**Background**

We make toys and collectors' figures on our own assembly line and keep our own toolroom. Shops ask us for a wind-up tin toy robot in the pre-war manner, one that walks across a table and then stands on a shelf. It will sell in numbered editions of 2,000, ten editions a year. The editions differ only in colour.

**Goals**

- It walks forward on a smooth, level table, stepping left and right in turn, for at least 12 s on one full wind.
- It stands at least 130 mm tall and weighs no more than 120 g.
- Each arm can be turned all the way round by hand, and stays where it is put while the robot walks.
- Brows, eyes, nose and mouth can be made out when the whole head is one colour.
- The hands look like open spanners.

**Constraints**

- Volume: 20,000 a year. A new edition must need no new tools.
- It must stand in our display box with the winder fitted. The box is 100 mm wide, 55 mm deep and 170 mm high inside.
- Hand winding is the only source of energy.
- The winder must bear the 0.34 N m torque test of EN 71-1. Exposed edges must pass the same standard.
- It must still walk after an upright fall of 100 mm on to one foot.
- It is used indoors, in dry rooms, and gets no maintenance from its owner.

**Design reasoning**

**What one wind has to pay for**

I start with the step. For a toy of about 100 g I allow 0.65 N on whatever lifts one side.

My first thought is legs that swing at the hips. To lift a whole foot, the weight must first come over the other one. The body would have to rock from side to side at every step, and it would need two hip bearings. I keep the legs rigid instead and let a thin rod step out through each sole. Lifting one side by 0.9 mm tilts the body less than 2°.

Each rod hangs on an eccentric of 1.2 mm throw and slides on a fixed stud 15 mm below. From eye to tip it is 58.9 mm long, so the tip swings about 1.2 × (58.9 − 15)/15 = 3.5 mm each way. It is below the sole for roughly 6 mm of its rearward travel. The two eccentrics stand half a turn apart.

Lifting takes 0.65 × 1.2 = 0.8 N mm at the crankshaft. Pushing at a friction of 0.5 takes 0.325 × 3.5 = 1.1 N mm. That is 1.9 N mm together; with losses I reckon on up to 14 N mm at the mainspring.

**A spring that doesn't run away**

The mainspring is a steel ribbon, 0.2 × 7.5 mm and 685 mm long. Six turns bring it solid on its 5 mm core at about 60 N mm, a bending stress of 6 × 60/(7.5 × 0.2²) = 1,200 MPa. That calls for tempered strip.

Driving the crankshaft directly would give only six strides. A 44-tooth wheel on an 8-leaf pinion steps up by 5.5. This leaves 60/5.5 = 11 N mm at the crankshaft fully wound and 6 half way, against the 1.9 needed. Nearly five of the six turns are walked, so each rod makes about 26 strides.

Without a brake these would be over at once. A fan is the simplest brake. After a further step-up of 5, a 1 cm² blade at 6 mm radius moves at 0.3 m/s and absorbs about 2 microwatts, while some 40 milliwatts must go. Another tenfold step-up brings it only to about 2 milliwatts. So a ten-tooth escape wheel rocks a weighted anchor, whose bob is 7 mm across. I estimate 16 s of walking.

The shafts run in plain holes in two 0.5 mm steel plates, 21 mm apart inside. The main wheel is acetal. The two pinions are nylon, each moulded in one with the wheel on its shaft. The first pinion's leaves see 60/11 = 5.5 N. A drawn cup keeps the slack ribbon out of the train.

**Winding hard, falling hard**

The solid ribbon is the winding stop, so the 0.34 N m test runs through key, arbor, ribbon, rivet and frame. On the arbor's 2.5 mm square it gives 340/(0.2 × 2.5³) = 109 MPa in shear. The key is one pressing of 1 mm S355 strip, its shank closed round the square with 0.05 mm of play a side. I estimate that its neck begins to yield at 0.4 N m.

I estimate 155 N on a rod for the 100 mm fall. The rod stands 3 mm outside the plate, so the 2 mm crankshaft sees 155 × 3/0.785 = 590 MPa. It is therefore bolt steel hardened to 38 HRC, which yields at about 1,000 MPa. The rod is 0.8 mm thick and 4 mm wide; between its stud and the slot in the foot, 38 mm lower, it buckles at about π² × 206,000 × 0.17/38² = 240 N.

**A folded skin**

The skin is 0.25 mm DC01 steel, painted after forming. A drawn torso would be 63 mm deep and 38 mm across, which means several draws and never a crisp corner. I fold it from flat blanks, with 0.5 mm inside corners. Only shallow or round pieces are drawn: ears, neck, shoulder cap, soles and arm covers in one draw, feet and arm shells in two.

Tabs through slots hold the shell together, so it needs no screws or welds, and welding would burn the paint. At 20,000 a year, progressive dies and single-stroke tools suit the flat and folded pieces, cold heading suits the arbor, shafts and studs, and moulding suits the wheels.

Body, head, legs, feet and arms are separate pieces, so an edition changes by paint alone. The face is raised from the head's own blank, by 0.5 mm at the eyes and about 1.8 mm at the nose. Each sole has a bead at toe and heel, 38 mm apart, so that a slightly bowed sole can't rock.

**Arms, and a key in the way**

One 1.5 mm rod passes through the torso and both arm covers. Its flats keep it from turning. On each side a coil spring, squeezed from 8.5 to 5.1 mm, presses the cover outward with 5 N. At a friction of 0.2 the two faces hold about 5 × 0.2 × (1.55 + 1.2) = 2.8 N mm. The arm's weight needs 1.3.

The key enters on the left, in front of the forearm. The arms hang 6° back to clear it. The left arm can't pass the key, so a full turn means pulling the key off first.

**Order of assembly**

The motor is built on its right-hand plate: anchor stud, barrel with mainspring, rivet, arbor, main wheel, ratchet and bush, then the two geared shafts and the anchor. The second plate closes it. The eccentrics go on afterwards, because they wouldn't pass the pivot holes. Then come the base, the rods and their guide studs.

The floor slides up over the rods, and the legs follow. At this point the bare chassis can be test-walked. Torso, head with cap, and back close round it; then come shoulder rod, arms and key.

The bought parts are the washers and the mainspring's rivet. There are no cables. The motor is oiled during assembly and then shut in behind folded tabs, so a repair means bending tabs open, which thin steel bears only a few times.

**Against the brief**

- Walking, left and right in turn: to be tested on a table.
- 12 s on one wind: estimated at 16 s, to be tested.
- Height: met, 150 mm against at least 130.
- Box: met. With the key fitted and the arms hanging, the robot is about 88 mm wide, 44 mm deep and 150 mm tall; the box has 100, 55 and 170.
- Mass: met on estimate. The sheet areas give 89 g and a piece-by-piece sum 102 g, against 120 g.
- Arms stay put: at rest they have twice the friction needed; under the jolts of walking, to be tested. Full turn: met on the right, where the wrist clears the torso by 3 mm; missed on the left while the key is in. Before release the buyer must say whether a full turn with the key pulled off is enough; if not, the key must move to the back, which takes a right-angle gear, and stand out less than 14 mm instead of 32 yet still give the fingers a hold: the box leaves 11 mm behind the heels, and the torso's back lies 3 mm in front of them.
- Face in one colour: relief is provided; to be judged on painted samples.
- Spanner hands: met, with an open jaw 4.6 mm wide.
- New edition without new tools: met, as only the paint changes.
- Hand winding only: met; the mainspring alone drives it.
- 0.34 N m: to be tested. The key has the least margin. Its 0.5 mm inside bends are also tight for S355, so the blank lies with the bends across the grain, and cracks there must be looked for. Turned backward, the key pushes the train through the ratchet, which needs its own test. With the spring fully wound, that can put (340 + 60)/11 = 36 N on the first pinion's leaves, so their strength must be worked out before release.
- Edges: to be tested. Tab corners are rounded, the tabs pressed flat and the hands tumbled. The skin has no hems, so the raw edges that a finger can reach are deburred before painting; paint may still craze where tabs are folded after painting. Before release, any edge that still fails the sharp-edge test must be hemmed or covered.
- Fall: the shaft holds by calculation; eccentrics, plates and legs are to be tested. The rod's 240 N counts only for a straight strip loaded in its middle. Its bending with the 0.3 mm of side play in the foot's slot must still be worked out; if it yields, it needs harder or thicker strip.
- No maintenance: oiled for life; wear is to be tested. Dry rooms: met, as the steel is painted, plated, stainless or oiled.

The model doesn't include a key at the back: its key is on the left.

design.py (build123d, millimetres) builds the pieces and their assembly, and ends with product, the parts list, where each made piece names the folder of its shop programs. Its other words: bodies: what moves as one, the first standing still; joins: how the copies of a body hold; joints: a tree, each at 0 in the pose drawn; loops: pins that close a linkage; couples: gears, screws, belts and cables; followers: pushed along until they touch; springs: their two ends; order: each copy with the way it comes from, and how far; show: about six seconds of the product at work; comes_out: pulls right out; along: threaded on before the wire is fixed; pushed: stays until it is moved on; bends: pressed aside as the other moves; yearly: how many are made in a year; spec: the ratings, loads, sizes and flows of such a product; drives: what moves each axis; tools: tool points with their payload; balances: it walks, flies, swims or balances. Part 1 of 2:

FILE: design.py
"""Key-wound tinplate walking robot: a box body on rigid legs, pushed along by two rods that step through its soles."""
from functools import cache
from math import acos, asin, cos, degrees, hypot, pi, radians, sin, sqrt, tan

from build123d import *


tin = 0.25
steel = 0.5  # motor plates
fold_r = 0.2  # inside radius of tabs and flaps
corner_r = 0.5  # inside radius of the head's, torso's and legs' corners
slack = 0.1  # between a flap and the wall that it wraps
tab_w, tab_l, short_tab = 3.0, 2.2, 1.6
slot_play = 0.15  # each side of a tab
notch_in, notch_w = tin + slot_play, tab_w + 2 * slot_play

# ---- Feet
foot_l, foot_w, toe_w, foot_h, foot_corner = 44.0, 25.5, 11.0, 6.5, 3.0
foot_band, foot_step, foot_taper, foot_edge = 2.3, 0.7, 6, 1.1
foot_tab_y = 14.0
foot_slot = (1.4, 13.0)  # guides the walking rod through its whole stroke
sole_slot = (3.0, 15.0)  # the rod leaves and enters it at every step
pad_y, pad, pad_h = 19.0, (7.0, 1.6), 0.5  # it stands on a bead at toe and heel, which keeps it from rocking

# ---- Legs
leg_x, leg_w, leg_d = 15.3, 7.8, 24.0
hip_z = 50.0
leg_h = hip_z - tin - foot_h
leg_flap = 2.6
leg_flaps = ((2.6, 4.4), (20.3, 22.0))  # height of the middle, length
leg_tabs, leg_tab_w = (7.1, 33.6), 3.6
leg_relief = 0.9
ankle_tab_y = 7.5
hip_tab_y = 9.5

# ---- Torso, floor and shoulder cap
torso_w, torso_d, torso_h = 41.0, 38.0, 63.0
torso_rim = 2.4
back_tabs, torso_tab_w, torso_tab_l = (10.0, 53.0), 4.0, 2.2
floor_tab_y = 15.0
lip_w, lip_h = 25.0, 2.6
key_hole = 7.5
cap_inset, cap_skirt, cap_h, cap_slope, cap_edge = 0.6, 1.0, 3.3, 7.0, 1.0
cap_tab_x, cap_side_tab = 7.0, 10.0

# ---- Neck, head and ears; the face's heights count from the chin
neck_d, neck_h, cup_edge = 17.5, 3.3, 1.2
neck_tab_x = 3.2
head_w, head_d, head_h = 24.5, 24.0, 30.4
head_flap_l, head_flap_h = 20.5, 2.6
head_top_tab_x, head_back_tabs = 6.5, (7.5, 23.0)
brow = (6.2, 25.5, 9.0, 2.6, 0.7)  # x, height, width, depth of the outline, relief
eye = (6.0, 20.1, 7.4, 4.8, 0.5)
mouth = (0.0, 5.0, 11.2, 5.0, 0.8)
nose_z, nose_l, nose_r, nose_sunk, nose_under = 10.2, 8.8, 3.1, 1.2, 0.9  # a cone whose axis lies behind the face
nostril, nostril_out = (2.8, 0.9), 0.65  # the nose is open below
chin_slot, chin_slot_z, chin_tab = (3.6, 1.0), 1.5, 0.6
ear_d, ear_h, ear_z, ear_tab_w, ear_tab_l = 11.4, 2.9, 17.7, 2.2, 0.7

# ---- Arms; lengths count from the shoulder rod, heights from the inner face
shoulder_x, shoulder_z = 26.3, 105.0
arm_lean, arm_swing = 3, 6  # in toward the wrist; back, clear of the key
arm_top, arm_l, elbow, elbow_l = 7.0, 45.0, 20.0, 3.8
arm_w, wrist_w, arm_corner = 14.5, 10.5, 2.4
upper_h, fore_h, arm_band, arm_step, arm_edge = 9.0, 6.2, 2.4, 0.3, 1.4
arm_tabs = (-6.0, -37.0)
boss_d, boss_h = 4.4, 0.4
hand_t, hand_z, hand_d, hand_neck, hand_reach, jaw_w = 1.2, 3.0, 11.5, 5.5, 7.9, 4.6
tang_w, tang_l, tang_spread = 3.6, 1.2, 0.6
prong_root, prong_splay = 1.6, 30
wire_d, pivot_hole = 1.5, 1.6
rod_flats = 1.1  # keep the shoulder rod from turning in the torso
rod_head_d, rod_head_h = 3.3, 0.6
pinch_t, pinch_l = 0.5, 2.0
washer_d, washer_bore, washer_t = 5.0, 2.2, 0.3  # ISO 7089 M2
rod_washer_d, rod_washer_bore = 4.0, 1.7  # ISO 7089 M1.6, under the pinch
spring_d, spring_wire, spring_coils, spring_free = 3.5, 0.4, 5, 8.5

arbor_y, arbor_z = -6.0, 67.0
key_t, key_angle, key_play = 1.0, 42, 0.05
key_seam = 0.2  # along the back of the shank
socket_r = 0.5  # inside radius of the shank's corners
key_shank_l, key_neck_l, key_neck_r, pinch_slope = 23.2, 3.4, 2.0, 18
bow_l, bow_w, bow_lobe, bow_waist, bow_flank = 14.3, 31.5, 5.2, 2.7, 154

# ---- Clockwork: places count from the arbor, rearward and up
main_module, second_module, shift, backlash = 0.5, 0.4, 0.4, 0.05
main_teeth, second_teeth, pinion_teeth, pinion_topped = 44, 40, 8, 0.12
crank_way, escape_way = -38, 45  # from arbor to crankshaft, from crankshaft to escape shaft
motor_x, frame_top, cover_top = 10.5, 12.0, 5.5  # inner faces of the plates; their edges
front_tab, back_tab, plate_arch, plate_rear = -8.0, 5.0, 3.5, 14.0
flange_h, rivet_at = 9.0, -13.0  # the frame's front flange, and the mainspring's rivet in it
rivet_d, rivet_head_d, rivet_head_h = 2.0, 3.5, 1.2
tang_r = 0.25
cover_window, frame_window = ((9.5, 0.5), 10.0), ((13.5, 3.0), 5.5)  # for oiling the train
end_play, lead_in, mould_r = 0.2, 0.3, 0.4
square, arbor_corners = 2.5, 3.05  # the key's square, and its size over the corners, which clear the socket's
drive_square, drive_r = 3.2, 0.25  # the ratchet's and the bush's
arbor_pivot, arbor_core, arbor_seat, arbor_end, arbor_lead = 3.0, 5.0, 4.3, 19.5, 0.6
arbor_slit, slit_lip, lip_r = 0.5, 1.2, 1.0  # one lip of the slit is cut back, clear of the ribbon's bend
barrel_d, barrel_h, barrel_hole, barrel_edge = 21.0, 8.2, 5.6, 0.75
window_w, window_h, window_way = 8.0, 7.75, 200  # where the ribbon leaves the barrel
ribbon_t, ribbon_w, ribbon_bend, ribbon_end = 0.2, 7.5, 1.3, 3.0
ribbon_first, ribbon_turns, ribbon_gap = 2.75, 17, 0.03  # run down: the innermost turn's radius; the last bears on the barrel
main_x, main_t, main_web, main_hub, main_rim = -1.3, 3.0, 1.2, 6.8, 18.0
ratchet_slots, ratchet_slot, slots_r = 6, (3.6, 2.2), 5.7
ratchet_d, ratchet_t, pawl_r, pawl_w, pawl_arc, pawl_gap, pawl_tip, pawl_dip = 15.6, 0.3, 5.4, 1.4, 70, 0.5, 2.2, 17
bush_d, bush_hole, bush_out = 6.8, 6.1, 0.3
bush_play = 0.25  # as moulded: the journal swells when the bush is pressed on
second_x, second_t, second_hub = 3.2, 1.5, 4.2
second_end = 9.5  # its hub ends short of the cover, with room for the gate's vestige; the right eccentric takes the end thrust
escape_x, escape_t, escape_hub = 8.6, 1.5, 3.2
well_r, well_h, well_arc = 2.4, 0.6, 90  # this hub runs against the cover, so its gate is sunk in a notch
shaft_d, shaft_body, crank_knurl = 2.0, 2.6, (3.0, 9.0)  # journals, the body that the wheel is pressed against, and its straight knurl
escape_d, escape_body, escape_knurl = 1.5, 2.1, (5.0, 9.5)
grip, ratchet_grip = 0.05, 0.03  # of moulded pieces and of the ratchet; knurls, flats and squares carry the torque
escape_teeth, escape_r, escape_root, escape_flanks = 10, 5.8, 3.8, (-14, -1, 1, 4)
escape_leaf = 2  # the pinion's leaf that is in mesh as drawn
anchor_gap, anchor_x, anchor_t, pallet_depth, bob_d, bob_at = 8.6, 9.0, 1.2, 0.3, 7.0, 6.0
stud_d, stud_tail, stud_head, stud_head_h, stud_play, pillar_d = 2.0, 1.5, 3.6, 0.6, 0.15, 2.6
throw, crank_flat, crank_end = 1.2, 0.5, 15.4
sheave_d, sheave_hub, sheave_flange, sheave_flange_t = 6.4, 4.4, 8.0, 0.8
rod_x, rod_t, rod_l, rod_w, rod_tip, rod_eye = 14.0, 0.8, 58.9, 4.6, 4.0, 9.0
guide_y, guide_z = 3.0, 44.0
base_w, base_window = 6.0, (15.0, 3.0)
floor_window, floor_window_y = (3.6, 13.6), 0.6


def polar(r, angle, about=(0, 0)):
    return (about[0] + r * cos(radians(angle)), about[1] + r * sin(radians(angle)))


cap_z = hip_z + torso_h
neck_z = cap_z + cap_h
head_z = neck_z + neck_h
crank_at = polar(main_module * (main_teeth + pinion_teeth) / 2, crank_way)
escape_at = polar(second_module * (second_teeth + pinion_teeth) / 2, escape_way, crank_at)
anchor_at = (escape_at[0], escape_at[1] + anchor_gap)
crank_y, crank_z = arbor_y + crank_at[0], arbor_z + crank_at[1]
guide_drop = hypot(crank_y - guide_y, crank_z - guide_z)
hanger_x = rod_x - rod_t / 2 - stud_play - steel
train_x = motor_x - end_play
crank_pinion_x, escape_pinion_x = main_x - 2 * end_play, second_x - 3 * end_play
ratchet_x = main_x + main_t + key_play
ribbon_x = key_play - motor_x
ribbon_out = barrel_d / 2 - tin - ribbon_gap - ribbon_t / 2
flange_at = -ribbon_out - ribbon_t / 2
key_x = motor_x + steel + bush_out
flange_x = rod_x - rod_t / 2 - end_play
flat_x = flange_x - sheave_flange_t
spring_x = torso_w / 2 + washer_t
spring_l = shoulder_x - boss_h - spring_x
rod_grip = shoulder_x - boss_h + tin
X, Y, Z = Vector(1, 0, 0), Vector(0, 1, 0), Vector(0, 0, 1)
SIDES = (1, -1)


# ======== Sheet-metal features
def sheet_edge(at, out, up):
    """A sheet's edge: its middle on the face that it folds toward, the way out of the sheet, and the side it folds to."""
    return Plane(origin=at, x_dir=Vector(out).cross(Vector(up)), z_dir=up)


@cache
def leaf(width, length, corner=0.0, t=tin):
    """Flat sheet that runs on from an edge, its far corners rounded."""
    with BuildPart() as sheet:
        Box(width, length, t, align=(Align.CENTER, Align.MIN, Align.MAX))
        if corner:
            fillet(sheet.edges().filter_by(Axis.Z).group_by(Axis.Y)[-1], corner)
    return sheet.part


@cache
def flange(width, length, corner=0.0, r=fold_r, t=tin, angle=90):
    """A bend that starts at an edge, and the flat beyond it."""
    with BuildPart() as sheet:
        with BuildSketch(Plane.XZ):
            Rectangle(width, t, align=(Align.CENTER, Align.MAX))
        revolve(axis=Axis((0, 0, r), X), revolution_arc=angle)
        with Locations(Pos(0, 0, r) * Rot(angle, 0, 0) * Pos(0, 0, -r)):
            add(leaf(width, length, corner, t))
    return sheet.part


@cache
def tab(through, shut, width=tab_w, length=tab_l, r=fold_r, t=tin):
    """A tab that passes a sheet `through` thick: folded down on it when shut, straight as it leaves the die."""
    corner = min(width / 3, length / 2)
    if not shut:
        return leaf(width, through - r + pi / 2 * (r + t / 2) + length, corner, t)
    with BuildPart() as sheet:
        add(leaf(width, through - r, 0, t))
        with Locations((0, through - r)):
            add(flange(width, length, corner, r, t))
    return sheet.part


def notches(size, *places):
    with Locations(*places):
        Box(*size, mode=Mode.SUBTRACT)


def slot_for(width, t=tin):
    return width + 2 * slot_play, t + 2 * slot_play


# ======== Drawn shapes: the skin `under` below the outside, run on `past` the rim
def plan(corners, r, inset, z):
    with BuildSketch(Plane.XY.offset(z)) as outline:
        Polygon(*corners, align=None)
        if inset:
            offset(amount=-inset, kind=Kind.INTERSECTION)
        fillet(outline.vertices(), r - inset)
    return outline.sketch


def rim_edges(corners, heights):
    """The edges for a shell's rim tabs, where its long sides pass the given heights."""
    places = []
    for a, b in zip(corners, corners[1:] + corners[:1]):
        a, b = Vector(a), Vector(b)
        inward = Z.cross(b - a).normalized()
        points = [a + (b - a) * ((y - a.Y) / (b.Y - a.Y)) for y in heights if min(a.Y, b.Y) < y < max(a.Y, b.Y)]
        places += [sheet_edge(p + (inward + Z) * tin, -Z, inward) for p in points]
    return places


def tray_form(corners, r, height, under=0.0, past=0.0):
    """The shallow tray that closes a shell: it sits in the band and butts on the step."""
    with BuildPart() as form:
        extrude(plan(corners, r, tin + key_play + under, under), height + past - under)
        fillet(form.edges().group_by(Axis.Z)[0], corner_r + tin - under)
    return form.part


def cup_form(d, height, edge_r, under=0.0, past=0.0):
    """A round cup, rim on z = 0."""
    with BuildPart() as form:
        with Locations((0, 0, -past)):
            Cylinder(d / 2 - under, height + past - under, align=(Align.CENTER, Align.CENTER, Align.MIN))
        fillet(form.edges().sort_by(Axis.Z)[-1], edge_r - under)
    return form.part


def cup_edges(d):
    """The edges for two tabs on a cup's rim, at +y and -y."""
    return [sheet_edge((0, s * (d / 2 - tin - key_play), 0), -Z, -s * Y) for s in SIDES]


# ======== Feet
foot_corners = [(toe_w / 2, -foot_l / 2), (foot_w / 2, 0), (toe_w / 2, foot_l / 2),
                (-toe_w / 2, foot_l / 2), (-foot_w / 2, 0), (-toe_w / 2, -foot_l / 2)]


def foot_form(under=0.0, past=0.0):
    band, top = foot_band - under * tan(radians(22.5)), foot_h - pad_h - under
    with BuildPart() as form:
        extrude(plan(foot_corners, foot_corner, under, -past), band + past)
        extrude(form.faces().sort_by(Axis.Z)[-1], foot_step, taper=45)
        extrude(form.faces().sort_by(Axis.Z)[-1], top - band - foot_step, taper=foot_taper)
        fillet(form.edges().group_by(Axis.Z)[-1], foot_edge - under)
        fillet(form.edges().filter_by_position(Axis.Z, band - 0.01, band + 0.01), 2 * tin + tin - under)
        fillet(form.edges().filter_by_position(Axis.Z, band + foot_step - 0.01, band + foot_step + 0.01), 2 * tin + under)
    return form.part


ankle_slots = [(sx * (leg_w - tin) / 2, sy * ankle_tab_y) for sx in SIDES for sy in SIDES]


def make_foot(shut=True):
    with BuildPart() as foot:
        add(foot_form())
        add(foot_form(tin, 1), mode=Mode.SUBTRACT)
        with BuildSketch(Plane.XY.offset(foot_h - pad_h)):
            with Locations((rod_x - leg_x, 0)):
                RectangleRounded(*foot_slot, corner_r)
            with Locations(*ankle_slots):
                Rectangle(*slot_for(tab_w), rotation=90)
        extrude(amount=-2 * tin, mode=Mode.SUBTRACT)
        with Locations(*rim_edges(foot_corners, (foot_tab_y, -foot_tab_y))):
            add(tab(tin, shut))
    return foot.part


def sole_form(under=0.0, past=0.0):
    lean = 2 * under * tan(radians(22.5))
    with BuildPart() as form:
        add(tray_form(foot_corners, foot_corner, foot_band - tin / 2, under, past))
        with BuildSketch(Plane.XY.offset(under - pad_h)):
            with Locations((0, pad_y), (0, -pad_y)):
                SlotOverall(pad[0] - lean, pad[1] - lean)
        extrude(amount=pad_h, taper=-45)
    return form.part


def make_sole():
    with BuildPart() as sole:
        add(sole_form())
        add(sole_form(tin, 1), mode=Mode.SUBTRACT)
        with BuildSketch():
            with Locations((rod_x - leg_x, 0)):
                SlotOverall(sole_slot[1], sole_slot[0], rotation=90)
        extrude(amount=tin, mode=Mode.SUBTRACT)
    return sole.part


# ======== Legs: outer side toward +x, standing on z = 0
def make_leg(shut=True):
    inner, wall, half = -leg_w / 2 + tin, leg_w / 2 - tin, leg_d / 2 - tin
    relief_z = leg_tabs[1] + leg_tab_w / 2 + tin
    with BuildPart() as leg:
        with Locations(sheet_edge((wall, 0, 0), Z, -X)):
            add(leaf(2 * (half - corner_r), leg_h))
        with Locations(*[sheet_edge((wall, s * (half - corner_r), leg_h / 2), s * Y, -X) for s in SIDES]):
            add(flange(leg_h, wall - corner_r - inner, r=corner_r))
        notches((2 * leg_relief, 2 * leg_d, leg_h - relief_z), (inner, 0, (relief_z + leg_h) / 2))
        with Locations(*[sheet_edge((inner, s * half, z), -X, -s * Y) for s in SIDES for z in leg_tabs]):
            add(tab(tin, shut, leg_tab_w))
        hips = [sheet_edge((wall, s * hip_tab_y, leg_h), Z, -X) for s in SIDES]
        ankles = [sheet_edge((leg_w / 2, s * ankle_tab_y, 0), -Z, X) for s in SIDES]
        with Locations(*hips, *ankles):
            add(tab(tin, shut))
    return leg.part


def make_leg_cover(shut=True):
    face, half = -leg_w / 2 + tin, leg_d / 2 + slack - fold_r
    with BuildPart() as cover:
        with Locations(sheet_edge((face, 0, 0), Z, X)):
            add(leaf(2 * half, leg_h))
        for z, length in leg_flaps:
            with Locations(*[sheet_edge((face, s * half, z), s * Y, X) for s in SIDES]):
                add(flange(length, leg_flap, 1))
        notches((1, 2 * notch_in, leg_tab_w + 2 * slot_play), *[(face, s * leg_d / 2, z) for s in SIDES for z in leg_tabs])
        hips = [sheet_edge((face, s * hip_tab_y, leg_h), Z, X) for s in SIDES]
        ankles = [sheet_edge((-leg_w / 2, s * ankle_tab_y, 0), -Z, -X) for s in SIDES]
        with Locations(*hips, *ankles):
            add(tab(tin, shut))
    return cover.part


# ======== Torso: its lower edge on z = 0
torso_in = torso_w / 2 - tin
torso_rear = torso_d / 2 - tin
wall_h = torso_h - tin - fold_r
cap_x, cap_y = torso_w / 2 - cap_inset, torso_d / 2 - cap_inset
motor_tab_places = [(s * (motor_x + steel / 2), y) for y in (guide_y, arbor_y + front_tab) for s in SIDES]


def make_torso(shut=True):
    cut, drop = 2 * (cap_inset + notch_in), 2 * (tin + fold_r + slack)
    with BuildPart() as torso:
        with Locations(sheet_edge((0, -torso_rear, 0), Z, Y)):
            add(leaf(2 * (torso_in - corner_r), wall_h))
        with Locations(*[sheet_edge((s * (torso_in - corner_r), -torso_rear, wall_h / 2), s * X, Y) for s in SIDES]):
            add(flange(wall_h, 2 * torso_rear - corner_r, r=corner_r))
        with Locations(sheet_edge((0, -torso_rear, wall_h), Z, Y)):
            add(flange(2 * (torso_in - torso_rim - 2 * tin), torso_rim, 1))
        with Locations(*[sheet_edge((s * torso_in, 0, wall_h), Z, -s * X) for s in SIDES]):
            add(flange(2 * (torso_rear - torso_rim - 2 * tin), torso_rim, 1))
        notches((notch_w, cut, drop), *[(s * cap_tab_x, -torso_d / 2, torso_h) for s in SIDES])
        notches((cut, cap_side_tab + 2 * slot_play, drop), *[(s * torso_w / 2, 0, torso_h) for s in SIDES])
        for_back = [sheet_edge((s * torso_in, torso_rear, z), Y, -s * X) for s in SIDES for z in back_tabs]
        for_floor = [sheet_edge((s * torso_in, k * floor_tab_y, 0), -Z, -s * X) for s in SIDES for k in SIDES]
        with Locations(*for_back, *for_floor):
            add(tab(tin, shut, torso_tab_w, torso_tab_l))
        with BuildSketch(Plane.YZ):
            with Locations((0, shoulder_z - hip_z)):
                Circle(pivot_hole / 2)
                Rectangle(rod_flats + slack, pivot_hole, mode=Mode.INTERSECT)
        extrude(amount=torso_w, both=True, mode=Mode.SUBTRACT)
        with BuildSketch(Plane.YZ):
            with Locations((arbor_y, arbor_z - hip_z)):
                Circle(key_hole / 2)
        extrude(amount=torso_w, mode=Mode.SUBTRACT)
    return torso.part


def make_back():
    with BuildPart() as back:
        with Locations(sheet_edge((0, 0, 0), Z, -Y)):
            add(leaf(torso_w, wall_h))
        with Locations(sheet_edge((0, 0, wall_h), Z, -Y)):
            add(flange(2 * (torso_in - torso_rim - 2 * tin), torso_rim, 1))
        notches((2 * notch_in, 1, torso_tab_w + 2 * slot_play), *[(s * torso_w / 2, 0, z) for s in SIDES for z in back_tabs])
        notches((steel + 2 * slot_play, 1, notch_w), *[(s * (motor_x + steel / 2), 0, arbor_z + back_tab - hip_z) for s in SIDES])
    return back.part


def make_floor():
    front = -torso_d / 2 - slack + fold_r
    with BuildPart() as floor:
        with BuildSketch():
            with Locations((0, (front + torso_d / 2) / 2)):
                RectangleRounded(torso_w, torso_d / 2 - front, 0.8)
            for s in SIDES:
                with Locations((s * rod_x, floor_window_y)):
                    RectangleRounded(*floor_window, 1.5, mode=Mode.SUBTRACT)
                with Locations((s * leg_x, 0)), GridLocations(leg_w - tin, 2 * hip_tab_y, 2, 2):
                    Rectangle(*slot_for(tab_w), rotation=90, mode=Mode.SUBTRACT)
                with Locations(*[(s * torso_w / 2, k * floor_tab_y) for k in SIDES]):
                    Rectangle(2 * notch_in, torso_tab_w + 2 * slot_play, mode=Mode.SUBTRACT)
            with Locations(*motor_tab_places):
                Rectangle(*slot_for(tab_w, steel), rotation=90, mode=Mode.SUBTRACT)
            with Locations((0, arbor_y + flange_at - steel / 2)):
                Rectangle(*slot_for(tab_w, steel), mode=Mode.SUBTRACT)
        extrude(amount=-tin)
        with Locations(sheet_edge((0, front, 0), -Y, Z)):
            add(flange(lip_w, lip_h - fold_r, 1))
    return floor.part


def cap_form(under=0.0, past=0.0):
    slope = (cap_h - cap_skirt) / cap_slope
    eaves = cap_skirt - under * (hypot(1, slope) - slope)
    flat = under + (cap_h - under - eaves) / slope
    with BuildPart() as form:
        with BuildSketch(Plane.XY.offset(eaves)):
            Rectangle(2 * (cap_x - under), 2 * (cap_y - under))
        with BuildSketch(Plane.XY.offset(cap_h - under)):
            Rectangle(2 * (cap_x - flat), 2 * (cap_y - flat))
        loft(ruled=True)
        extrude(form.faces().sort_by(Axis.Z)[0], eaves + 2 * cap_h)
        fillet(form.edges() - form.edges().group_by(Axis.Z)[0], cap_edge - under)
        split(bisect_by=Plane.XY.offset(-past))
    return form.part


def make_cap(shut=True):
    with BuildPart() as cap:
        add(cap_form())
        add(cap_form(tin, 1), mode=Mode.SUBTRACT)
        notches((*slot_for(tab_w), 1), *[(s * neck_tab_x, 0, cap_h) for s in SIDES])
        with Locations(*[sheet_edge((s * cap_tab_x, -cap_y + tin, 0), -Z, Y) for s in SIDES]):
            add(tab(tin, shut, length=short_tab))
        with Locations(*[sheet_edge((s * (cap_x - tin), 0, 0), -Z, -s * X) for s in SIDES]):
            add(tab(tin, shut, cap_side_tab, short_tab))
    return cap.part


# ======== Neck and head: the chin on z = 0
def make_neck():
    with BuildPart() as neck:
        add(cup_form(neck_d, neck_h, cup_edge))
        add(cup_form(neck_d, neck_h, cup_edge, tin, 1), mode=Mode.SUBTRACT)
        notches((*slot_for(tab_w), 1), *[(s * neck_tab_x, 0, neck_h) for s in SIDES])
    return neck.part


face_plane = Plane.XZ.offset(head_d / 2)
ear_slots = [(s * (ear_d / 2 - tin / 2 - 0.05), ear_z) for s in SIDES]


def head_form(under=0.0, past=0.0):
    """Face and sides as a solid, with brows, eyes, mouth and nose raised."""
    lean = under * tan(radians(22.5))
    with BuildPart() as form:
        with BuildSketch(Plane.XY.offset(tin - past)) as outline:
            with Locations((0, -head_d / 2 + under)):
                Rectangle(head_w - 2 * under, head_d - tin - under + past, align=(Align.CENTER, Align.MIN))
            fillet(outline.vertices().group_by(Axis.Y)[0], corner_r + tin - under)
        extrude(amount=head_h - 2 * tin + 2 * past)
        for x, z, width, depth, high in (brow, eye, mouth):
            with BuildSketch(face_plane.offset(-under)):
                with Locations(*{(x, z), (-x, z)}):
                    RectangleRounded(width - 2 * lean, depth - 2 * lean, high + tin - lean)
            extrude(amount=high, taper=45)
        with BuildSketch(Plane((0, -head_d / 2 + nose_sunk, nose_z), Y, X)) as nose:
            half = [(0, -nose_under), (nose_sunk, -nose_under), (nose_r, 0), (nose_sunk, nose_l), (0, nose_l)]
            Polygon(*half, *[(-r, z) for r, z in half[-2:0:-1]], align=None)
            fillet(nose.vertices().filter_by_position(Axis.Y, -tin, tin), 2 * tin)
            if under:
                offset(amount=-under, kind=Kind.INTERSECTION)
            split(bisect_by=Plane.YZ)
        revolve(axis=Axis((0, -head_d / 2 + nose_sunk, 0), Z))
    return form.part


def make_head(shut=True):
    inside, rear = head_w / 2 - tin, head_d / 2 - tin
    with BuildPart() as head:
        add(head_form())
        add(head_form(tin, 1), mode=Mode.SUBTRACT)
        notches((chin_slot[0], 1, chin_slot[1]), (0, -rear, chin_slot_z))
        notches((*nostril, 2 * nose_under), (0, -head_d / 2 - nostril_out, nose_z - nose_under / 2))
        for_top = [sheet_edge((s * head_top_tab_x, -rear, head_h - tin), Z, Y) for s in SIDES]
        for_back = [sheet_edge((s * inside, rear, z), Y, -s * X) for s in SIDES for z in head_back_tabs]
        with Locations(*for_top, *for_back):
            add(tab(tin, shut))
        notches((2 * head_w, *slot_for(ear_tab_w)[::-1]), *[(0, y, z) for y, z in ear_slots])
    return head.part


def make_head_back(shut=True):
    """Back, top and bottom of the head; two tongues lanced from the bottom pass through the neck and the cap."""
    rear, half = head_d / 2 - tin, head_w / 2 + slack - fold_r
    front = -head_d / 2 - slack + fold_r
    plates = ((tin, -Z), (head_h - tin, Z))
    drop, root = neck_h + tin, -tin / 2 - fold_r
    lanced = drop + tab_l + 5 * tin
    with BuildPart() as back:
        with Locations(sheet_edge((0, rear, tin + fold_r), Z, -Y)):
            add(leaf(2 * half, head_h - 2 * (tin + fold_r)))
        with Locations(*[sheet_edge((0, rear, z - way.Z * fold_r), way, -Y) for z, way in plates]):
            add(flange(2 * half, rear - fold_r - front))
        with Locations(*[sheet_edge((s * half, 0, z), s * X, -way) for z, way in plates for s in SIDES]):
            add(flange(head_flap_l, head_flap_h, 1))
        notches((notch_w, 2 * notch_in, 1), *[(s * head_top_tab_x, -head_d / 2, head_h) for s in SIDES])
        notches((2 * notch_in, 1, notch_w), *[(s * head_w / 2, rear, z) for s in SIDES for z in head_back_tabs])
        notches((tab_w + 4 * tin, lanced, 1), *[(s * neck_tab_x, root + lanced / 2, 0) for s in SIDES])
        with Locations(*[sheet_edge((s * neck_tab_x, root, 0), Y, -Z) for s in SIDES]):
            add(flange(tab_w, tin))
        with Locations(*[sheet_edge((s * neck_tab_x, -tin / 2, -fold_r - tin), -Z, -Y) for s in SIDES]):
            add(tab(drop - fold_r - tin, shut))
        with Locations(sheet_edge((0, front + slack, tin), -Y, Z)):
            add(tab(tin, shut, length=chin_tab))
    return back.part


def make_ear(shut=True):
    with BuildPart() as ear:
        add(cup_form(ear_d, ear_h, cup_edge))
        add(cup_form(ear_d, ear_h, cup_edge, tin, 1), mode=Mode.SUBTRACT)
        with Locations(*cup_edges(ear_d)):
            add(tab(tin, shut, ear_tab_w, ear_tab_l))
    return ear.part


# ======== Arms: y up the arm, z away from the torso, the shoulder rod through the origin
arm_corners = [(wrist_w / 2, -arm_l), (arm_w / 2, arm_top), (-arm_w / 2, arm_top), (-wrist_w / 2, -arm_l)]
boss_plane = Plane(Rot(-arm_lean, 0, 0) * Pos(0, 0, -boss_h))


def arm_form(under=0.0, past=0.0):
    band = arm_band - under * tan(radians(15))
    step = arm_step / tan(radians(30))
    with BuildPart() as form:
        extrude(plan(arm_corners, arm_corner, under, -past), band + past)
        extrude(form.faces().sort_by(Axis.Z)[-1], step, taper=30)
        extrude(form.faces().sort_by(Axis.Z)[-1], upper_h)
        with BuildSketch(Plane.YZ) as side:
            Polygon((-2 * arm_l, -upper_h), (arm_l, -upper_h), (arm_l, upper_h), (-elbow, upper_h),
                    (-elbow - elbow_l, fore_h), (-2 * arm_l, fore_h), align=None)
            fillet(side.vertices().filter_by_position(Axis.X, -elbow - elbow_l, -elbow), 2 * arm_edge)
            if under:
                offset(amount=-under, kind=Kind.INTERSECTION)
        extrude(amount=arm_w, both=True, mode=Mode.INTERSECT)
        crown = [face for face in form.faces() if face.center().Z > fore_h - 2 * tin and face.normal_at().Z > 0.5]
        borders = [e for face in crown for e in face.edges()]
        fillet([e for e in borders if sum(e.is_same(other) for other in borders) == 1], arm_edge - under)
    return form.part


def make_arm_shell(shut=True):
    with BuildPart() as shell:
        add(arm_form())
        add(arm_form(tin, 1), mode=Mode.SUBTRACT)
        notches((tang_w + slack, 3, hand_t + slack), (0, -arm_l, hand_z + hand_t / 2))
        with Locations(*rim_edges(arm_corners, arm_tabs)):
            add(tab(tin, shut, length=short_tab))
    return shell.part


def arm_cover_form(under=0.0, past=0.0):
    with BuildPart() as form:
        add(tray_form(arm_corners, arm_corner, arm_band, under, past))
        with BuildSketch(boss_plane.offset(under)):
            Circle(boss_d / 2 - under * tan(radians(15)))
        extrude(amount=2 * boss_h, taper=-60)
    return form.part


def make_arm_cover():
    with BuildPart() as cover:
        add(arm_cover_form())
        add(arm_cover_form(tin, 1), mode=Mode.SUBTRACT)
        with BuildSketch(boss_plane):
            Circle(pivot_hole / 2)
        extrude(amount=1, both=True, mode=Mode.SUBTRACT)
    return cover.part


wrist_y = arm_step - arm_l
prong_w = tang_w / 3


def make_hand(shut=True):
    """An open wrench. Its shoulders bear on the wrist at y = 0 and the tang is spread behind the wall;
    the tang's two prongs are splayed, one against the shell's crown and one against the cover, so that it can't tilt."""
    r, splay = hand_t / 2, radians(prong_splay)
    spread = tang_w + 2 * tang_spread
    root = tin + prong_root + (0 if shut else tang_l * (spread / tang_w - 1))
    prongs = ((1, hand_t, fore_h - tin - hand_z - hand_t), (-1, 0, hand_z - tin))  # side, face, rise
    with BuildPart() as hand:
        with BuildSketch() as outline:
            with Locations((0, -hand_reach)):
                Circle(hand_d / 2)
            Rectangle(hand_neck, hand_reach, align=(Align.CENTER, Align.MAX))
            with Locations((0, -hand_reach - hand_d / 2 + 1)):
                SlotCenterToCenter(hand_d - 2, jaw_w, rotation=90, mode=Mode.SUBTRACT)
            fillet(outline.vertices().group_by(Axis.Y)[0], 0.7)
            fillet(outline.vertices().filter_by_position(Axis.Y, -hand_reach / 2, -1), 1.5)
            Rectangle(tang_w, root, align=(Align.CENTER, Align.MIN))
            if shut:
                with Locations((0, tin)):
                    Rectangle(spread, tang_l, align=(Align.CENTER, Align.MIN))
        extrude(amount=hand_t)
        for s, face, rise in prongs:
            length = (rise - r * (1 - cos(splay))) / sin(splay)
            with Locations(sheet_edge((s * prong_w, root, face), Y, s * Z)):
                add(flange(prong_w, length, 0, r, hand_t, prong_splay) if shut else leaf(prong_w, length + splay * hand_t, 0, hand_t))
    return hand.part


UP = (Align.CENTER, Align.CENTER, Align.MIN)


def turned(steps, start):
    """Round lengths (diameter, length) one after the other along z."""
    for d, length in steps:
        with Locations((0, 0, start)):
            Cylinder(d / 2, length, align=UP)
        start += length


def make_shoulder_rod(shut=True):
    """Headed at one end. The other is pinched flat from the sides, behind its washer, once the arms' covers are on."""
    with BuildPart() as rod:
        with BuildSketch(Plane.XY.offset(-rod_grip)) as section:
            Circle(wire_d / 2)
            Rectangle(rod_flats, 2 * wire_d, mode=Mode.INTERSECT)
        extrude(amount=2 * rod_grip + washer_t + (0 if shut else pinch_l))
        turned([(rod_head_d, rod_head_h)], -rod_grip - rod_head_h)
        if shut:
            with Locations((0, 0, rod_grip + washer_t)):
                Box(pinch_t, section.sketch.area / pinch_t, pinch_l, align=UP)
    return rod.part


def make_shoulder_spring():
    with BuildPart() as spring:
        Cylinder(spring_d / 2, spring_l, align=UP)
        Hole(spring_d / 2 - spring_wire)
    return spring.part


def make_washer(d=washer_d, bore=washer_bore):
    with BuildPart() as washer:
        Cylinder(d / 2, washer_t, align=UP)
        Hole(bore / 2)
    return washer.part


def make_rod_washer():
    return make_washer(rod_washer_d, rod_washer_bore)


# ======== Key: the shank along x from its mouth, its ridge toward -y, the bow in the xz plane
socket = square + 2 * key_play
key_half = (socket - 2 * socket_r) / sqrt(2) + socket_r + key_t
key_wing = socket - 2 * socket_r + pi / 2 * (socket_r + key_t / 2) - key_seam / 2
neck_x = key_shank_l + key_neck_l


def shank_section(x, under, wings=0.0):
    """The socket's square on its corner; as pressed, its rear half stands open as two straight wings."""
    with BuildSketch(Plane.YZ.offset(x)) as section:
        RectangleRounded(*[socket + 2 * (key_t - under)] * 2, socket_r + key_t - under, rotation=45)
        if wings:
            Rectangle(wings, 2 * (key_half - under), align=(Align.MIN, Align.CENTER))
    return section.sketch


def key_ridge(under):
    """The shank's ridge, pinched down until it runs out in the bow."""
    with BuildPart() as ridge:
        extrude(shank_section(key_shank_l, under), bow_l / 2, dir=(*polar(1, pinch_slope), 0))
        split(bisect_by=Plane.XZ.offset(-key_t / 2), keep=Keep.TOP)
    return ridge.part


def make_key(shut=True):
    """One pressing: the shank is closed round the arbor's square, and flows into the bow at its full width."""
    wings = 0 if shut else key_wing
    lobe, waist = (neck_x + bow_l - bow_lobe, bow_w / 2 - bow_lobe), neck_x + bow_l - bow_waist
    with BuildPart() as key:
        extrude(shank_section(0, 0, wings), neck_x)
        extrude(shank_section(0, key_t, 2 * wings), neck_x, mode=Mode.SUBTRACT)
        with BuildSketch():
            Polygon((key_shank_l, -key_wing), (key_shank_l, key_t / 2), (neck_x, key_t / 2), (key_shank_l, wings or key_half),
                    (key_shank_l, 2 * key_wing), (neck_x + 1, 2 * key_wing), (neck_x + 1, -key_wing), align=None)
        extrude(amount=2 * key_half, both=True, mode=Mode.SUBTRACT)
        notches((2 * neck_x, 2 * key_half, key_seam), (0, key_half, 0))
        with BuildSketch(Plane.XZ) as bow:
            with Locations(lobe, (lobe[0], -lobe[1])):
                Circle(bow_lobe)
            half = [(key_shank_l, key_half), (neck_x, key_half), polar(bow_lobe, bow_flank, lobe), (waist, lobe[1])]
            Polygon(*[(x, -z) for x, z in half], *half[::-1], align=None)
            fillet(bow.vertices().filter_by_position(Axis.X, neck_x - slack, neck_x + slack), key_neck_r)
            fillet(bow.vertices().filter_by_position(Axis.X, waist - slack, waist + slack), 1)
        extrude(amount=key_t / 2, both=True)
        add(key_ridge(0))
        add(key_ridge(key_t), mode=Mode.SUBTRACT)
    return key.part


# ======== Clockwork: x rearward, y up and z along the shafts toward the robot's left
motor_foot = hip_z - arbor_z
motor_rear = torso_rear - slack - arbor_y
base_at = guide_y - arbor_y
flange_middle = motor_foot + flange_h / 2


def motor_plate(face, inward, shut, arbor_hole, window, front):
    """A side plate with its pivot holes. It stands on the floor and on the base with a tang each, and has a third for the back.
    `front` runs from its top rear corner to its front edge."""
    toe, heel = front_tab + tab_w, base_at - base_w / 2
    under = [(front[-1][0], motor_foot), (toe, motor_foot), (toe + 2, motor_foot + plate_arch), (heel - 2, motor_foot + plate_arch),
             (heel, motor_foot + steel), (plate_rear, motor_foot + steel), (motor_rear, back_tab - tab_w)]
    with BuildSketch(Plane.XY.offset(face)) as plate:
        Polygon(*under, *front, align=None)
        fillet(plate.vertices().filter_by_position(Axis.Y, motor_foot + steel, frame_top).filter_by_position(Axis.X, toe, motor_rear), 1)
        for at, d in (((0, 0), arbor_hole), (crank_at, shaft_d + slack), (escape_at, escape_d + slack), (anchor_at, stud_tail + slack), window):
            with Locations(at):
                Circle(d / 2, mode=Mode.SUBTRACT)
    extrude(plate.sketch, -inward.Z * steel)
    with Locations(sheet_edge((front_tab, motor_foot, face), -Y, inward)):
        add(tab(tin + slack, shut, r=tang_r, t=steel))
    with Locations(sheet_edge((base_at, motor_foot + steel, face), -Y, inward)):
        add(tab(steel + tin, shut, r=tang_r, t=steel))
    with Locations(sheet_edge((motor_rear, back_tab, face), X, inward)):
        add(tab(tin + slack, shut, r=tang_r, t=steel))


def make_motor_frame(shut=True):
    """The right plate, with the front flange that holds the mainspring's end."""
    front, top = flange_at + steel, anchor_at[1] + stud_head - steel
    outline = [(motor_rear, top), (barrel_d / 2, top), (0, frame_top), (-barrel_d / 4, frame_top), (front, barrel_d / 4)]
    with BuildPart() as frame:
        motor_plate(-motor_x, Z, shut, arbor_pivot + slack, frame_window, outline)
        with Locations(sheet_edge((front, flange_middle, -motor_x), -X, Z)):
            add(flange(flange_h, 2 * motor_x - steel, r=steel, t=steel))
        with Locations(sheet_edge((flange_at, flange_middle, motor_x), Z, X)):
            add(tab(steel, shut, r=tang_r, t=steel))
        with Locations(sheet_edge((flange_at, motor_foot, 0), -Y, X)):
            add(tab(tin + slack, shut, r=tang_r, t=steel))
        with BuildSketch(Plane.YZ.offset(flange_at)):
            with Locations((rivet_at, ribbon_x + ribbon_w / 2)):
                Circle((rivet_d + slack) / 2)
        extrude(amount=-steel, mode=Mode.SUBTRACT)
        with BuildSketch(Plane.XY.offset(-motor_x)):
            with PolarLocations(barrel_d / 2 - tin / 2 - key_play, 2, window_way + 90):
                Rectangle(*slot_for(ear_tab_w), rotation=90)
        extrude(amount=-steel, mode=Mode.SUBTRACT)
    return frame.part


def make_motor_cover(shut=True):
    front, top = flange_at - steel, anchor_at[1] + stud_head - steel
    outline = [(motor_rear, top), (plate_rear, top), (-cover_top / 2, cover_top), (front, motor_foot + flange_h)]
    with BuildPart() as cover:
        motor_plate(motor_x, -Z, shut, bush_hole, cover_window, outline)
        notches((2 * (steel + slack), tab_w + slack, 2), (front, flange_middle, motor_x))
    return cover.part


def make_motor_base():
    """A strap on the floor under the crankshaft; two hangers reach down into the legs and carry the guide studs."""
    root = hanger_x - steel
    with BuildPart() as base:
        with BuildSketch():
            with Locations((0, guide_y)):
                Rectangle(2 * root, base_w)
                RectangleRounded(*base_window, 1, mode=Mode.SUBTRACT)
            with Locations(*motor_tab_places[:2]):
                Rectangle(*slot_for(tab_w, steel), rotation=90, mode=Mode.SUBTRACT)
        extrude(amount=steel)
        with Locations(*[sheet_edge((s * root, guide_y, 0), s * X, -Z) for s in SIDES]):
            add(flange(base_w, hip_z - guide_z - steel + base_w / 2, 2, steel, steel))
        with BuildSketch(Plane.YZ):
            with Locations((guide_y, guide_z - hip_z)):
                Circle((stud_tail + slack) / 2)
        extrude(amount=torso_w, both=True, mode=Mode.SUBTRACT)
    return base.part


def make_barrel(shut=True):
    """Fixed cup that keeps the run-down mainspring out of the train; the ribbon leaves by the window."""
    with BuildPart() as barrel:
        add(cup_form(barrel_d, barrel_h, barrel_edge))
        add(cup_form(barrel_d, barrel_h, barrel_edge, tin, 1), mode=Mode.SUBTRACT)
        Hole(barrel_hole / 2)
        with BuildSketch():
            with Locations((-barrel_d / 2, 0)):
                Rectangle(3, window_w)
        extrude(amount=window_h, mode=Mode.SUBTRACT)
        with Locations(*cup_edges(barrel_d)):
            add(tab(steel, shut, ear_tab_w))
    return barrel.part


def ribbon_path():
    """The run-down mainspring's middle line from the arbor's slit to its rivet: lengths, and arcs as (angle, radius)."""
    first = ribbon_first
    turns = [first + (ribbon_out - first) * k / (ribbon_turns - 1) for k in range(ribbon_turns)]
    lead = degrees(asin(ribbon_bend / (first - ribbon_bend)))
    tail = arbor_core / 2 - slack + sqrt(first * (first - 2 * ribbon_bend))
    coils = [(180 - lead, first), *((180, r) for a, b in zip(turns, turns[1:]) for r in ((a + b) / 2, b))]
    coils[-1] = (180 - arbor_turn, turns[-1])
    return [tail, (90 + lead, ribbon_bend), *coils, ribbon_end - rivet_at]


def make_mainspring():
    tail, *steps = ribbon_path()
    with BuildPart() as spring:
        with BuildSketch():
            with BuildLine():
                starts, ends = [], []
                for s in SIDES:
                    starts.append(Vector(slack - arbor_core / 2, s * ribbon_t / 2))
                    run = Line(starts[-1], starts[-1] + X * tail)
                    for angle, r in steps[:-1]:
                        run = JernArc(run @ 1, run % 1, r - s * ribbon_t / 2, angle)
                    ends.append(Line(run @ 1, run @ 1 + (run % 1) * steps[-1]) @ 1)
                Line(*starts)
                Line(*ends)
            make_face()
        extrude(amount=ribbon_w, dir=Z)
        with Locations(Rot(0, 0, -arbor_turn) * Pos(-ribbon_out, rivet_at, ribbon_w / 2) * Rot(0, 90, 0)):
            Cylinder((rivet_d + slack) / 2, 2 * ribbon_t, mode=Mode.SUBTRACT)
    return spring.part


def make_rivet():
    """Solid rivet as set, through the frame's flange and the ribbon."""
    through = steel + ribbon_t
    with BuildPart() as rivet:
        with BuildSketch(Plane.XZ):
            with Locations((0, -through)):
                Rectangle(rivet_d / 2, through, align=(Align.MIN, Align.MIN))
            for face, way in ((0, 1), (-through, -1)):
                with BuildLine():
                    Polyline((rivet_head_d / 2, face), (0, face), (0, face + way * rivet_head_h))
                    TangentArc((0, face + way * rivet_head_h), (rivet_head_d / 2, face), tangent=(1, 0))
                make_face()
        revolve(axis=Axis.Z)
    return rivet.part


arbor_rounds = [(arbor_pivot, key_x + ribbon_x), (arbor_core, main_x - 2 * key_play - ribbon_x), (arbor_seat, main_t + 3 * key_play)]
slit_end = -motor_x + barrel_h - tin


def make_arbor():
    """Pivot, core with the mainspring's slit, seat for the main wheel, the ratchet's square and the key's."""
    with BuildPart() as arbor:
        turned([(arbor_corners, arbor_end - key_x)], key_x)
        chamfer(arbor.edges().sort_by(Axis.Z)[-1], arbor_lead)
        with BuildSketch():
            Rectangle(square, square)
        extrude(amount=arbor_end, mode=Mode.INTERSECT)
        with BuildSketch(Plane.XY.offset(ratchet_x)):
            Circle(arbor_seat / 2)
            Rectangle(drive_square, drive_square, mode=Mode.INTERSECT)
        extrude(amount=key_x - ratchet_x)
        turned(arbor_rounds, -key_x)
        with BuildSketch(Plane.XY.offset(slit_end)):
            Rectangle(2 * arbor_core, arbor_slit)
        extrude(amount=-key_x - slit_end, mode=Mode.SUBTRACT)
        with BuildSketch(Plane.XZ):
            with Locations((slit_lip, slit_end + lip_r)):
                RectangleRounded(arbor_core, 2 * key_x, lip_r, align=(Align.MIN, Align.MAX))
        extrude(amount=-arbor_core, mode=Mode.SUBTRACT)
    return arbor.part

def gear_outline(module, teeth, x, topped=0.0):
    """Involute teeth, 20 degrees, shifted by x modules; the first lies on +x. Topped teeth have round tips."""
    pitch = module * teeth / 2
    base, tip, root = pitch * cos(radians(20)), pitch + module * (1 + x) - topped, pitch - module * (1.25 - x)
    involute = lambda r: degrees(tan(acos(min(base / r, 1))) - acos(min(base / r, 1)))
    half = lambda r: degrees((module * (pi / 2 + 2 * x * tan(radians(20))) - backlash) / (2 * pitch)) + involute(pitch) - involute(r)
    low = max(base, root)
    with BuildLine(mode=Mode.PRIVATE) as tooth:
        for s in SIDES:
            ThreePointArc(*[polar(r, s * half(r)) for r in (low, (low + tip) / 2, tip)])
            if low > root:
                Line(polar(root, s * half(low)), polar(low, s * half(low)))
        if topped:
            ThreePointArc(polar(tip, -half(tip)), (tip + topped / 2, 0), polar(tip, half(tip)))
        else:
            Line(polar(tip, -half(tip)), polar(tip, half(tip)))
        Line(polar(root, half(low)), polar(root, 360 / teeth - half(low)))
    return Face(Wire([e.rotate(Axis.Z, k * 360 / teeth) for k in range(teeth) for e in tooth.edges()]))


def make_main_wheel():
    """Rim and hub on a web, which lies against the ratchet and has its slots."""
    with BuildPart() as wheel:
        with BuildSketch():
            add(gear_outline(main_module, main_teeth, -shift))
            Circle((arbor_seat + slack) / 2, mode=Mode.SUBTRACT)
            with PolarLocations(slots_r, ratchet_slots):
                Rectangle(*ratchet_slot, rotation=90, mode=Mode.SUBTRACT)
        extrude(amount=main_t)
        chamfer(wheel.edges().filter_by(GeomType.CIRCLE).group_by(Axis.Z)[0].sort_by(SortBy.LENGTH)[-1], lead_in)
        with BuildSketch():
            Circle(main_rim / 2)
            Circle(main_hub / 2, mode=Mode.SUBTRACT)
        extrude(amount=main_t - main_web, taper=2, mode=Mode.SUBTRACT)
        fillet(wheel.edges().filter_by(GeomType.CIRCLE).filter_by_position(Axis.Z, main_t - main_web - slack, main_t - main_web + slack), mould_r)
    return wheel.part


def make_ratchet():
    """Spring disc, pressed on the arbor's larger square: two pawls whose tips dip into the main wheel's slots."""
    with BuildPart() as ratchet:
        with BuildSketch():
            Circle(ratchet_d / 2)
            RectangleRounded(drive_square - ratchet_grip, drive_square - ratchet_grip, drive_r, mode=Mode.SUBTRACT)
            for turn in (0, 180):
                with BuildLine(mode=Mode.PRIVATE) as arc:
                    CenterArc((0, 0), pawl_r, turn - pawl_arc, pawl_arc)
                trace(arc.line, pawl_w + 2 * pawl_gap, mode=Mode.SUBTRACT)
                with Locations(Rot(0, 0, turn) * Pos(pawl_r, 0)):
                    Rectangle(pawl_w + 2 * pawl_gap, pawl_tip + 2 * pawl_gap, align=(Align.CENTER, Align.MIN), mode=Mode.SUBTRACT)
                trace(arc.line, pawl_w)
        extrude(amount=ratchet_t)
        with Locations(*[sheet_edge((s * pawl_r, 0, 0), s * Y, -Z) for s in SIDES]):
            add(flange(pawl_w, pawl_tip, r=5 * ratchet_t, t=ratchet_t, angle=pawl_dip))
    return ratchet.part


def make_arbor_bush():
    """Pressed on the square: it holds the ratchet down and is the arbor's left journal."""
    start = ratchet_x + ratchet_t
    with BuildPart() as bush:
        turned([(bush_d, motor_x - slot_play - start), (bush_hole - bush_play, key_x - motor_x + slot_play)], start)
        chamfer(bush.edges().sort_by(Axis.Z)[-1], lead_in)
        with BuildSketch(Plane.XY.offset(start)):
            RectangleRounded(drive_square - grip, drive_square - grip, drive_r)
        extrude(amount=key_x - start, mode=Mode.SUBTRACT)
        chamfer(bush.faces().sort_by(Axis.Z)[0].inner_wires()[0].edges(), lead_in)
    return bush.part


def wheel_on_pinion(wheel, module, start, at, thick, hub, end, bore):
    """One moulding: eight leaves, the wheel, and a hub toward the cover. It is pressed on with the leaves first."""
    with BuildPart() as gear:
        extrude(Pos(0, 0, start) * gear_outline(module, pinion_teeth, shift, pinion_topped), at - start, dir=Z)
        extrude(Pos(0, 0, at) * wheel, thick, dir=Z)
        with BuildSketch(Plane.XY.offset(at + thick)):
            Circle(hub / 2)
        extrude(amount=end - at - thick, taper=1)
        with Locations(Plane((0, 0, start), z_dir=-Z)):
            CounterSinkHole((bore - grip) / 2, (bore - grip) / 2 + fold_r, counter_sink_angle=60)
    return gear.part


def make_second_wheel():
    wheel = gear_outline(second_module, second_teeth, -shift)
    return wheel_on_pinion(wheel, main_module, crank_pinion_x, second_x, second_t, second_hub, second_end, shaft_d)


def gate_well():
    with BuildPart() as well:
        with Locations(Pos(0, 0, train_x - well_h) * Rot(0, 0, -well_arc / 2)):
            Cylinder(well_r, well_h, well_arc, align=None)
    return well.part


def make_escape_wheel():
    radii = (escape_root, escape_r, escape_r, escape_root)
    with BuildSketch() as teeth:
        Polygon(*[polar(r, k * 360 / escape_teeth + a) for k in range(escape_teeth) for r, a in zip(radii, escape_flanks)], align=None)
    with BuildPart() as wheel:
        add(wheel_on_pinion(teeth.face(), second_module, escape_pinion_x, escape_x, escape_t, escape_hub, train_x, escape_d))
        add(gate_well(), mode=Mode.SUBTRACT)
    return wheel.part


def make_anchor():
    """Recoil anchor over two and a half teeth; the bob's inertia sets the pace."""
    x, y = polar(escape_r - pallet_depth, 45, (0, -anchor_gap))
    throat = -stud_d / 2 - anchor_t - slack
    with BuildPart() as anchor:
        with BuildSketch() as outline:
            Polygon((x, y), (x + 2.4, y), (x + 2.4, y + 1.6), (2.6, 1.6), (-2.6, 1.6), (-x - 2, y + 3.4), (-x - 2, y + 1.6), (-x - 0.25, y), (-x, y),
                    (-x, throat), (2.2, throat), (x + 0.7, y + 1.3), (x, y + 0.2), align=None)
            Rectangle(stud_head, bob_at, align=(Align.CENTER, Align.MIN))
            with Locations((0, bob_at)):
                Circle(bob_d / 2)
            Circle((stud_d + slack) / 2, mode=Mode.SUBTRACT)
        extrude(amount=anchor_t)
    return anchor.part


def rivet_tail(shut):
    """What stands out of a plate: a head once it is riveted, and before that the same metal as a plain tail."""
    d = stud_head - 1
    return (d, steel) if shut else (stud_tail, steel * (d / stud_tail) ** 2)


def anchor_stud_rounds(shut):
    pillar = motor_x + anchor_x - stud_play
    return [rivet_tail(shut), (stud_tail, steel), (pillar_d, pillar), (stud_d, 2 * motor_x - pillar), (stud_tail, steel), rivet_tail(shut)]


def make_anchor_stud(shut=True):
    """A pillar, riveted in both plates; the anchor rocks on its step."""
    with BuildPart() as stud:
        turned(anchor_stud_rounds(shut), -motor_x - steel - rivet_tail(shut)[1])
    return stud.part


def make_guide_stud(shut=True):
    """Shoulder rivet, its shoulder on z = 0."""
    tail = rivet_tail(shut)
    with BuildPart() as stud:
        turned([tail, (stud_tail, steel), (stud_d, rod_t + 2 * stud_play), (stud_head, stud_head_h)], -steel - tail[1])
    return stud.part


def shaft_rounds(journal, body, shoulder, end):
    """A shaft's body stands on the frame, and its wheel is pressed against the body's other shoulder."""
    return [(journal, end - train_x), (body, train_x + shoulder), (journal, end - shoulder)]


escape_rounds = shaft_rounds(escape_d, escape_body, escape_pinion_x, key_x + steel)
crank_rounds = shaft_rounds(shaft_d, shaft_body, crank_pinion_x, crank_end)


def shaft(rounds):
    with BuildPart() as pin:
        turned(rounds, -sum(length for d, length in rounds) / 2)
        ends = pin.edges().filter_by(GeomType.CIRCLE).sort_by(Axis.Z)
        chamfer([ends[0], ends[-1]], lead_in)
    return pin.part


def make_escape_shaft():
    return shaft(escape_rounds)


def make_crankshaft():
    """Straight, so that it passes its bearings; a flat at each end, on opposite sides, sets the eccentrics half a turn apart."""
    with BuildPart() as crank:
        add(shaft(crank_rounds))
        notches((shaft_d, shaft_d, 2 * (crank_end - flat_x)), *[(s * (crank_flat + shaft_d / 2), 0, s * crank_end) for s in SIDES])
    return crank.part


def make_eccentric():
    """Pressed on the crankshaft up to the flat's shoulder. The walking rod's eye runs on the sheave, and its flange lies behind the rod."""
    start = motor_x + steel + lead_in
    with BuildPart() as eccentric:
        turned([(sheave_hub, flat_x - start)], start)
        with Locations((throw, 0)):
            turned([(sheave_flange, sheave_flange_t), (sheave_d, crank_end - flange_x)], flat_x)
        chamfer(eccentric.edges().sort_by(Axis.Z)[-1], lead_in)
        with Locations(Plane((0, 0, start), z_dir=-Z)):
            CounterSinkHole((shaft_d - grip) / 2, (shaft_d - grip) / 2 + lead_in, flat_x - start, 60)
        with BuildSketch(Plane.XY.offset(flat_x)):
            Circle((shaft_d - grip) / 2)
            split(bisect_by=Plane.YZ.offset(crank_flat), keep=Keep.BOTTOM)
        extrude(amount=crank_end - flat_x, mode=Mode.SUBTRACT)
    return eccentric.part


def make_walking_rod():
    """Hangs from its eccentric at the origin and slides on the guide stud, so that the tip runs round an oval."""
    waist = guide_drop + throw + stud_d
    with BuildPart() as rod:
        with BuildSketch() as outline:
            Circle(rod_eye / 2)
            with Locations((0, -waist / 2)):
                SlotCenterToCenter(waist, rod_w, rotation=90)
            fillet(outline.vertices().filter_by_position(Axis.Y, -rod_eye / 2, -1), 2)
            with Locations((0, (rod_tip / 2 - rod_l) / 2)):
                SlotCenterToCenter(rod_l - rod_tip / 2, rod_tip, rotation=90)
            Circle((sheave_d + slot_play) / 2, mode=Mode.SUBTRACT)
            with Locations((0, -guide_drop)):
                SlotCenterToCenter(2 * throw + steel, stud_d + slack, rotation=90, mode=Mode.SUBTRACT)
        extrude(amount=rod_t / 2, both=True)
    return rod.part


# ======== Places
LEFT, RIGHT = Rot(0, 0, 0), Rot(0, 0, 180)


def in_motor(at, x, turn=0.0):
    return Pos(0, arbor_y, arbor_z) * Plane.YZ.location * Pos(*at, x) * Rot(0, 0, turn)


def on_shoulder(side):
    return Pos(0, 0, shoulder_z) * Rot(arm_swing, 0, 0) * side * Pos(shoulder_x, 0, 0) * Plane.YZ.location * Rot(arm_lean, 0, 0)


def along_rod(side, x):
    return side * Pos(x, 0, shoulder_z) * Plane.YZ.location


def meshing(wheel_turn, teeth, way):
    """The turn of a pinion that lies that way from a wheel and is in mesh with it."""
    return way + 180 + 180 / pinion_teeth + (way - wheel_turn) * teeth / pinion_teeth


def to_crank(s):
    """From the guide stud to the middle of the left (1) or right (-1) eccentric."""
    return Vector(0, crank_y + s * throw - guide_y, crank_z - guide_z)


arbor_turn = 45 - key_angle
pawl_reach = 6 * ratchet_t * sin(radians(pawl_dip)) + pawl_tip * cos(radians(pawl_dip)) + key_play
main_turn = arbor_turn + degrees((pawl_reach - ratchet_slot[0] / 2) / (pawl_r - pawl_w / 2))
crank_turn = meshing(main_turn, main_teeth, crank_way) % 45
escape_turn = meshing(crank_turn, second_teeth, escape_way) % 45 + 45 * escape_leaf

if __name__ == "__main__":
    foot, sole, leg, leg_cover, ear = make_foot(), make_sole(), make_leg(), make_leg_cover(), make_ear()
    arm_shell, arm_cover, hand, spring, washer = make_arm_shell(), make_arm_cover(), make_hand(), make_shoulder_spring(), make_washer()
    eccentric, walking_rod, guide_stud = make_eccentric(), make_walking_rod(), make_guide_stud()
    both = (LEFT, RIGHT)
    assembly = Compound(children=[
        Pos(0, 0, hip_z) * make_torso(),  # Torso-1
        Pos(0, torso_rear, hip_z) * make_back(),  # Back-1
        Pos(0, 0, hip_z) * make_floor(),  # Floor-1
        Pos(0, 0, cap_z) * make_cap(),  # Shoulder cap-1
        Pos(0, 0, head_z) * Rot(180, 0, 0) * make_neck(),  # Neck-1
        Pos(0, 0, head_z) * make_head(),  # Head-1
        Pos(0, 0, head_z) * make_head_back(),  # Head back-1
        *[side * Pos(head_w / 2, 0, head_z + ear_z) * Rot(0, 90, 0) * ear for side in both],  # Ear
        *[side * Pos(leg_x, 0, foot_h) * leg for side in both],  # Leg
        *[side * Pos(leg_x, 0, foot_h) * leg_cover for side in both],  # Leg cover
        *[side * Pos(leg_x, 0, pad_h) * foot for side in both],  # Foot
        *[side * Pos(leg_x, 0, pad_h) * sole for side in both],  # Sole
        along_rod(LEFT, 0) * make_shoulder_rod(),  # Shoulder rod-1
        *[along_rod(side, torso_w / 2) * washer for side in both],  # Washer
        along_rod(LEFT, rod_grip) * make_rod_washer(),  # Rod washer-1
        *[along_rod(side, spring_x) * spring for side in both],  # Shoulder spring
        *[on_shoulder(side) * arm_cover for side in both],  # Arm cover
        *[on_shoulder(side) * arm_shell for side in both],  # Arm shell
        *[on_shoulder(side) * Pos(0, wrist_y, hand_z) * hand for side in both],  # Hand
        Pos(key_x, arbor_y, arbor_z) * Rot(-key_angle, 0, 0) * make_key(),  # Key-1
        in_motor((0, 0), 0) * make_motor_frame(),  # Motor frame-1
        in_motor((0, 0), 0) * make_motor_cover(),  # Motor cover-1
        Pos(0, 0, hip_z) * make_motor_base(),  # Motor base-1
        in_motor((0, 0), -motor_x, window_way - 180) * make_barrel(),  # Barrel-1
        in_motor((0, 0), ribbon_x, arbor_turn) * make_mainspring(),  # Mainspring-1
        in_motor((flange_at - steel, rivet_at), ribbon_x + ribbon_w / 2) * Rot(0, -90, 0) * make_rivet(),  # Rivet-1
        in_motor((0, 0), 0, arbor_turn) * make_arbor(),  # Arbor-1
        in_motor((0, 0), main_x, main_turn) * make_main_wheel(),  # Main wheel-1
        in_motor((0, 0), ratchet_x, arbor_turn) * make_ratchet(),  # Ratchet-1
        in_motor((0, 0), 0, arbor_turn) * make_arbor_bush(),  # Arbor bush-1
        in_motor(crank_at, 0) * make_crankshaft(),  # Crankshaft-1
        in_motor(crank_at, 0, crank_turn) * make_second_wheel(),  # Second wheel-1
        *[in_motor(crank_at, 0) * Rot(0, turn, 0) * eccentric for turn in (0, 180)],  # Eccentric
        in_motor(escape_at, 0) * make_escape_shaft(),  # Escape shaft-1
        in_motor(escape_at, 0, escape_turn) * make_escape_wheel(),  # Escape wheel-1
        in_motor(anchor_at, anchor_x) * make_anchor(),  # Anchor-1
        in_motor(anchor_at, 0) * make_anchor_stud(),  # Anchor stud-1
        *[in_motor(polar(s * throw, 0, crank_at), s * rod_x, -to_crank(s).get_angle(Z)) * walking_rod for s in SIDES],  # Walking rod
        *[Pos(0, guide_y, guide_z) * side * Pos(hanger_x + steel, 0, 0) * Plane.YZ.location * guide_stud for side in both],  # Guide stud
    ])

tinplate, bar = "steel DC01", "cold-heading steel C10C"
key_turns, key_out = 6, 30


def piece(folder, material, finish, **words):
    return {"folder": folder, "material": material, "finish": finish, **words}


def x_hinge(name, on, moves, y, z, x=0.0, **words):
    return {"name": name, "type": "hinge", "on": on, "moves": moves, "at": [x, y, z], "axis": [1, 0, 0], **words}


def put(copies, way=None, travel=None):
    return {"put": copies.split(", "), **({"from": list(way), "travel": travel} if way else {})}


def arm_way(n, local):
    """A direction of arm n (1 left, 2 right), given in the arm's own axes."""
    place = on_shoulder((LEFT, RIGHT)[n - 1])
    return (place * Pos(local)).position - place.position


# 44/8 steps up to the eccentrics and 40/8 to the escape wheel. A rod lifts 0.65 N by 0.9 mm and pushes 6 mm back; that takes under
# 14 N mm of the spring, so nearly five of the six turns are walked: 26 strides of each rod in 16 s, 2.3 a second at first and 1.7 half way.
# The eccentrics stand 3 mm from their bearings; a fall on a rod's tip gives 155 N, and the crankshaft bears 260.
# There is no electric supply, cable or board.
product = {
    "name": "Wind-up tin robot",
    "yearly": 20000,
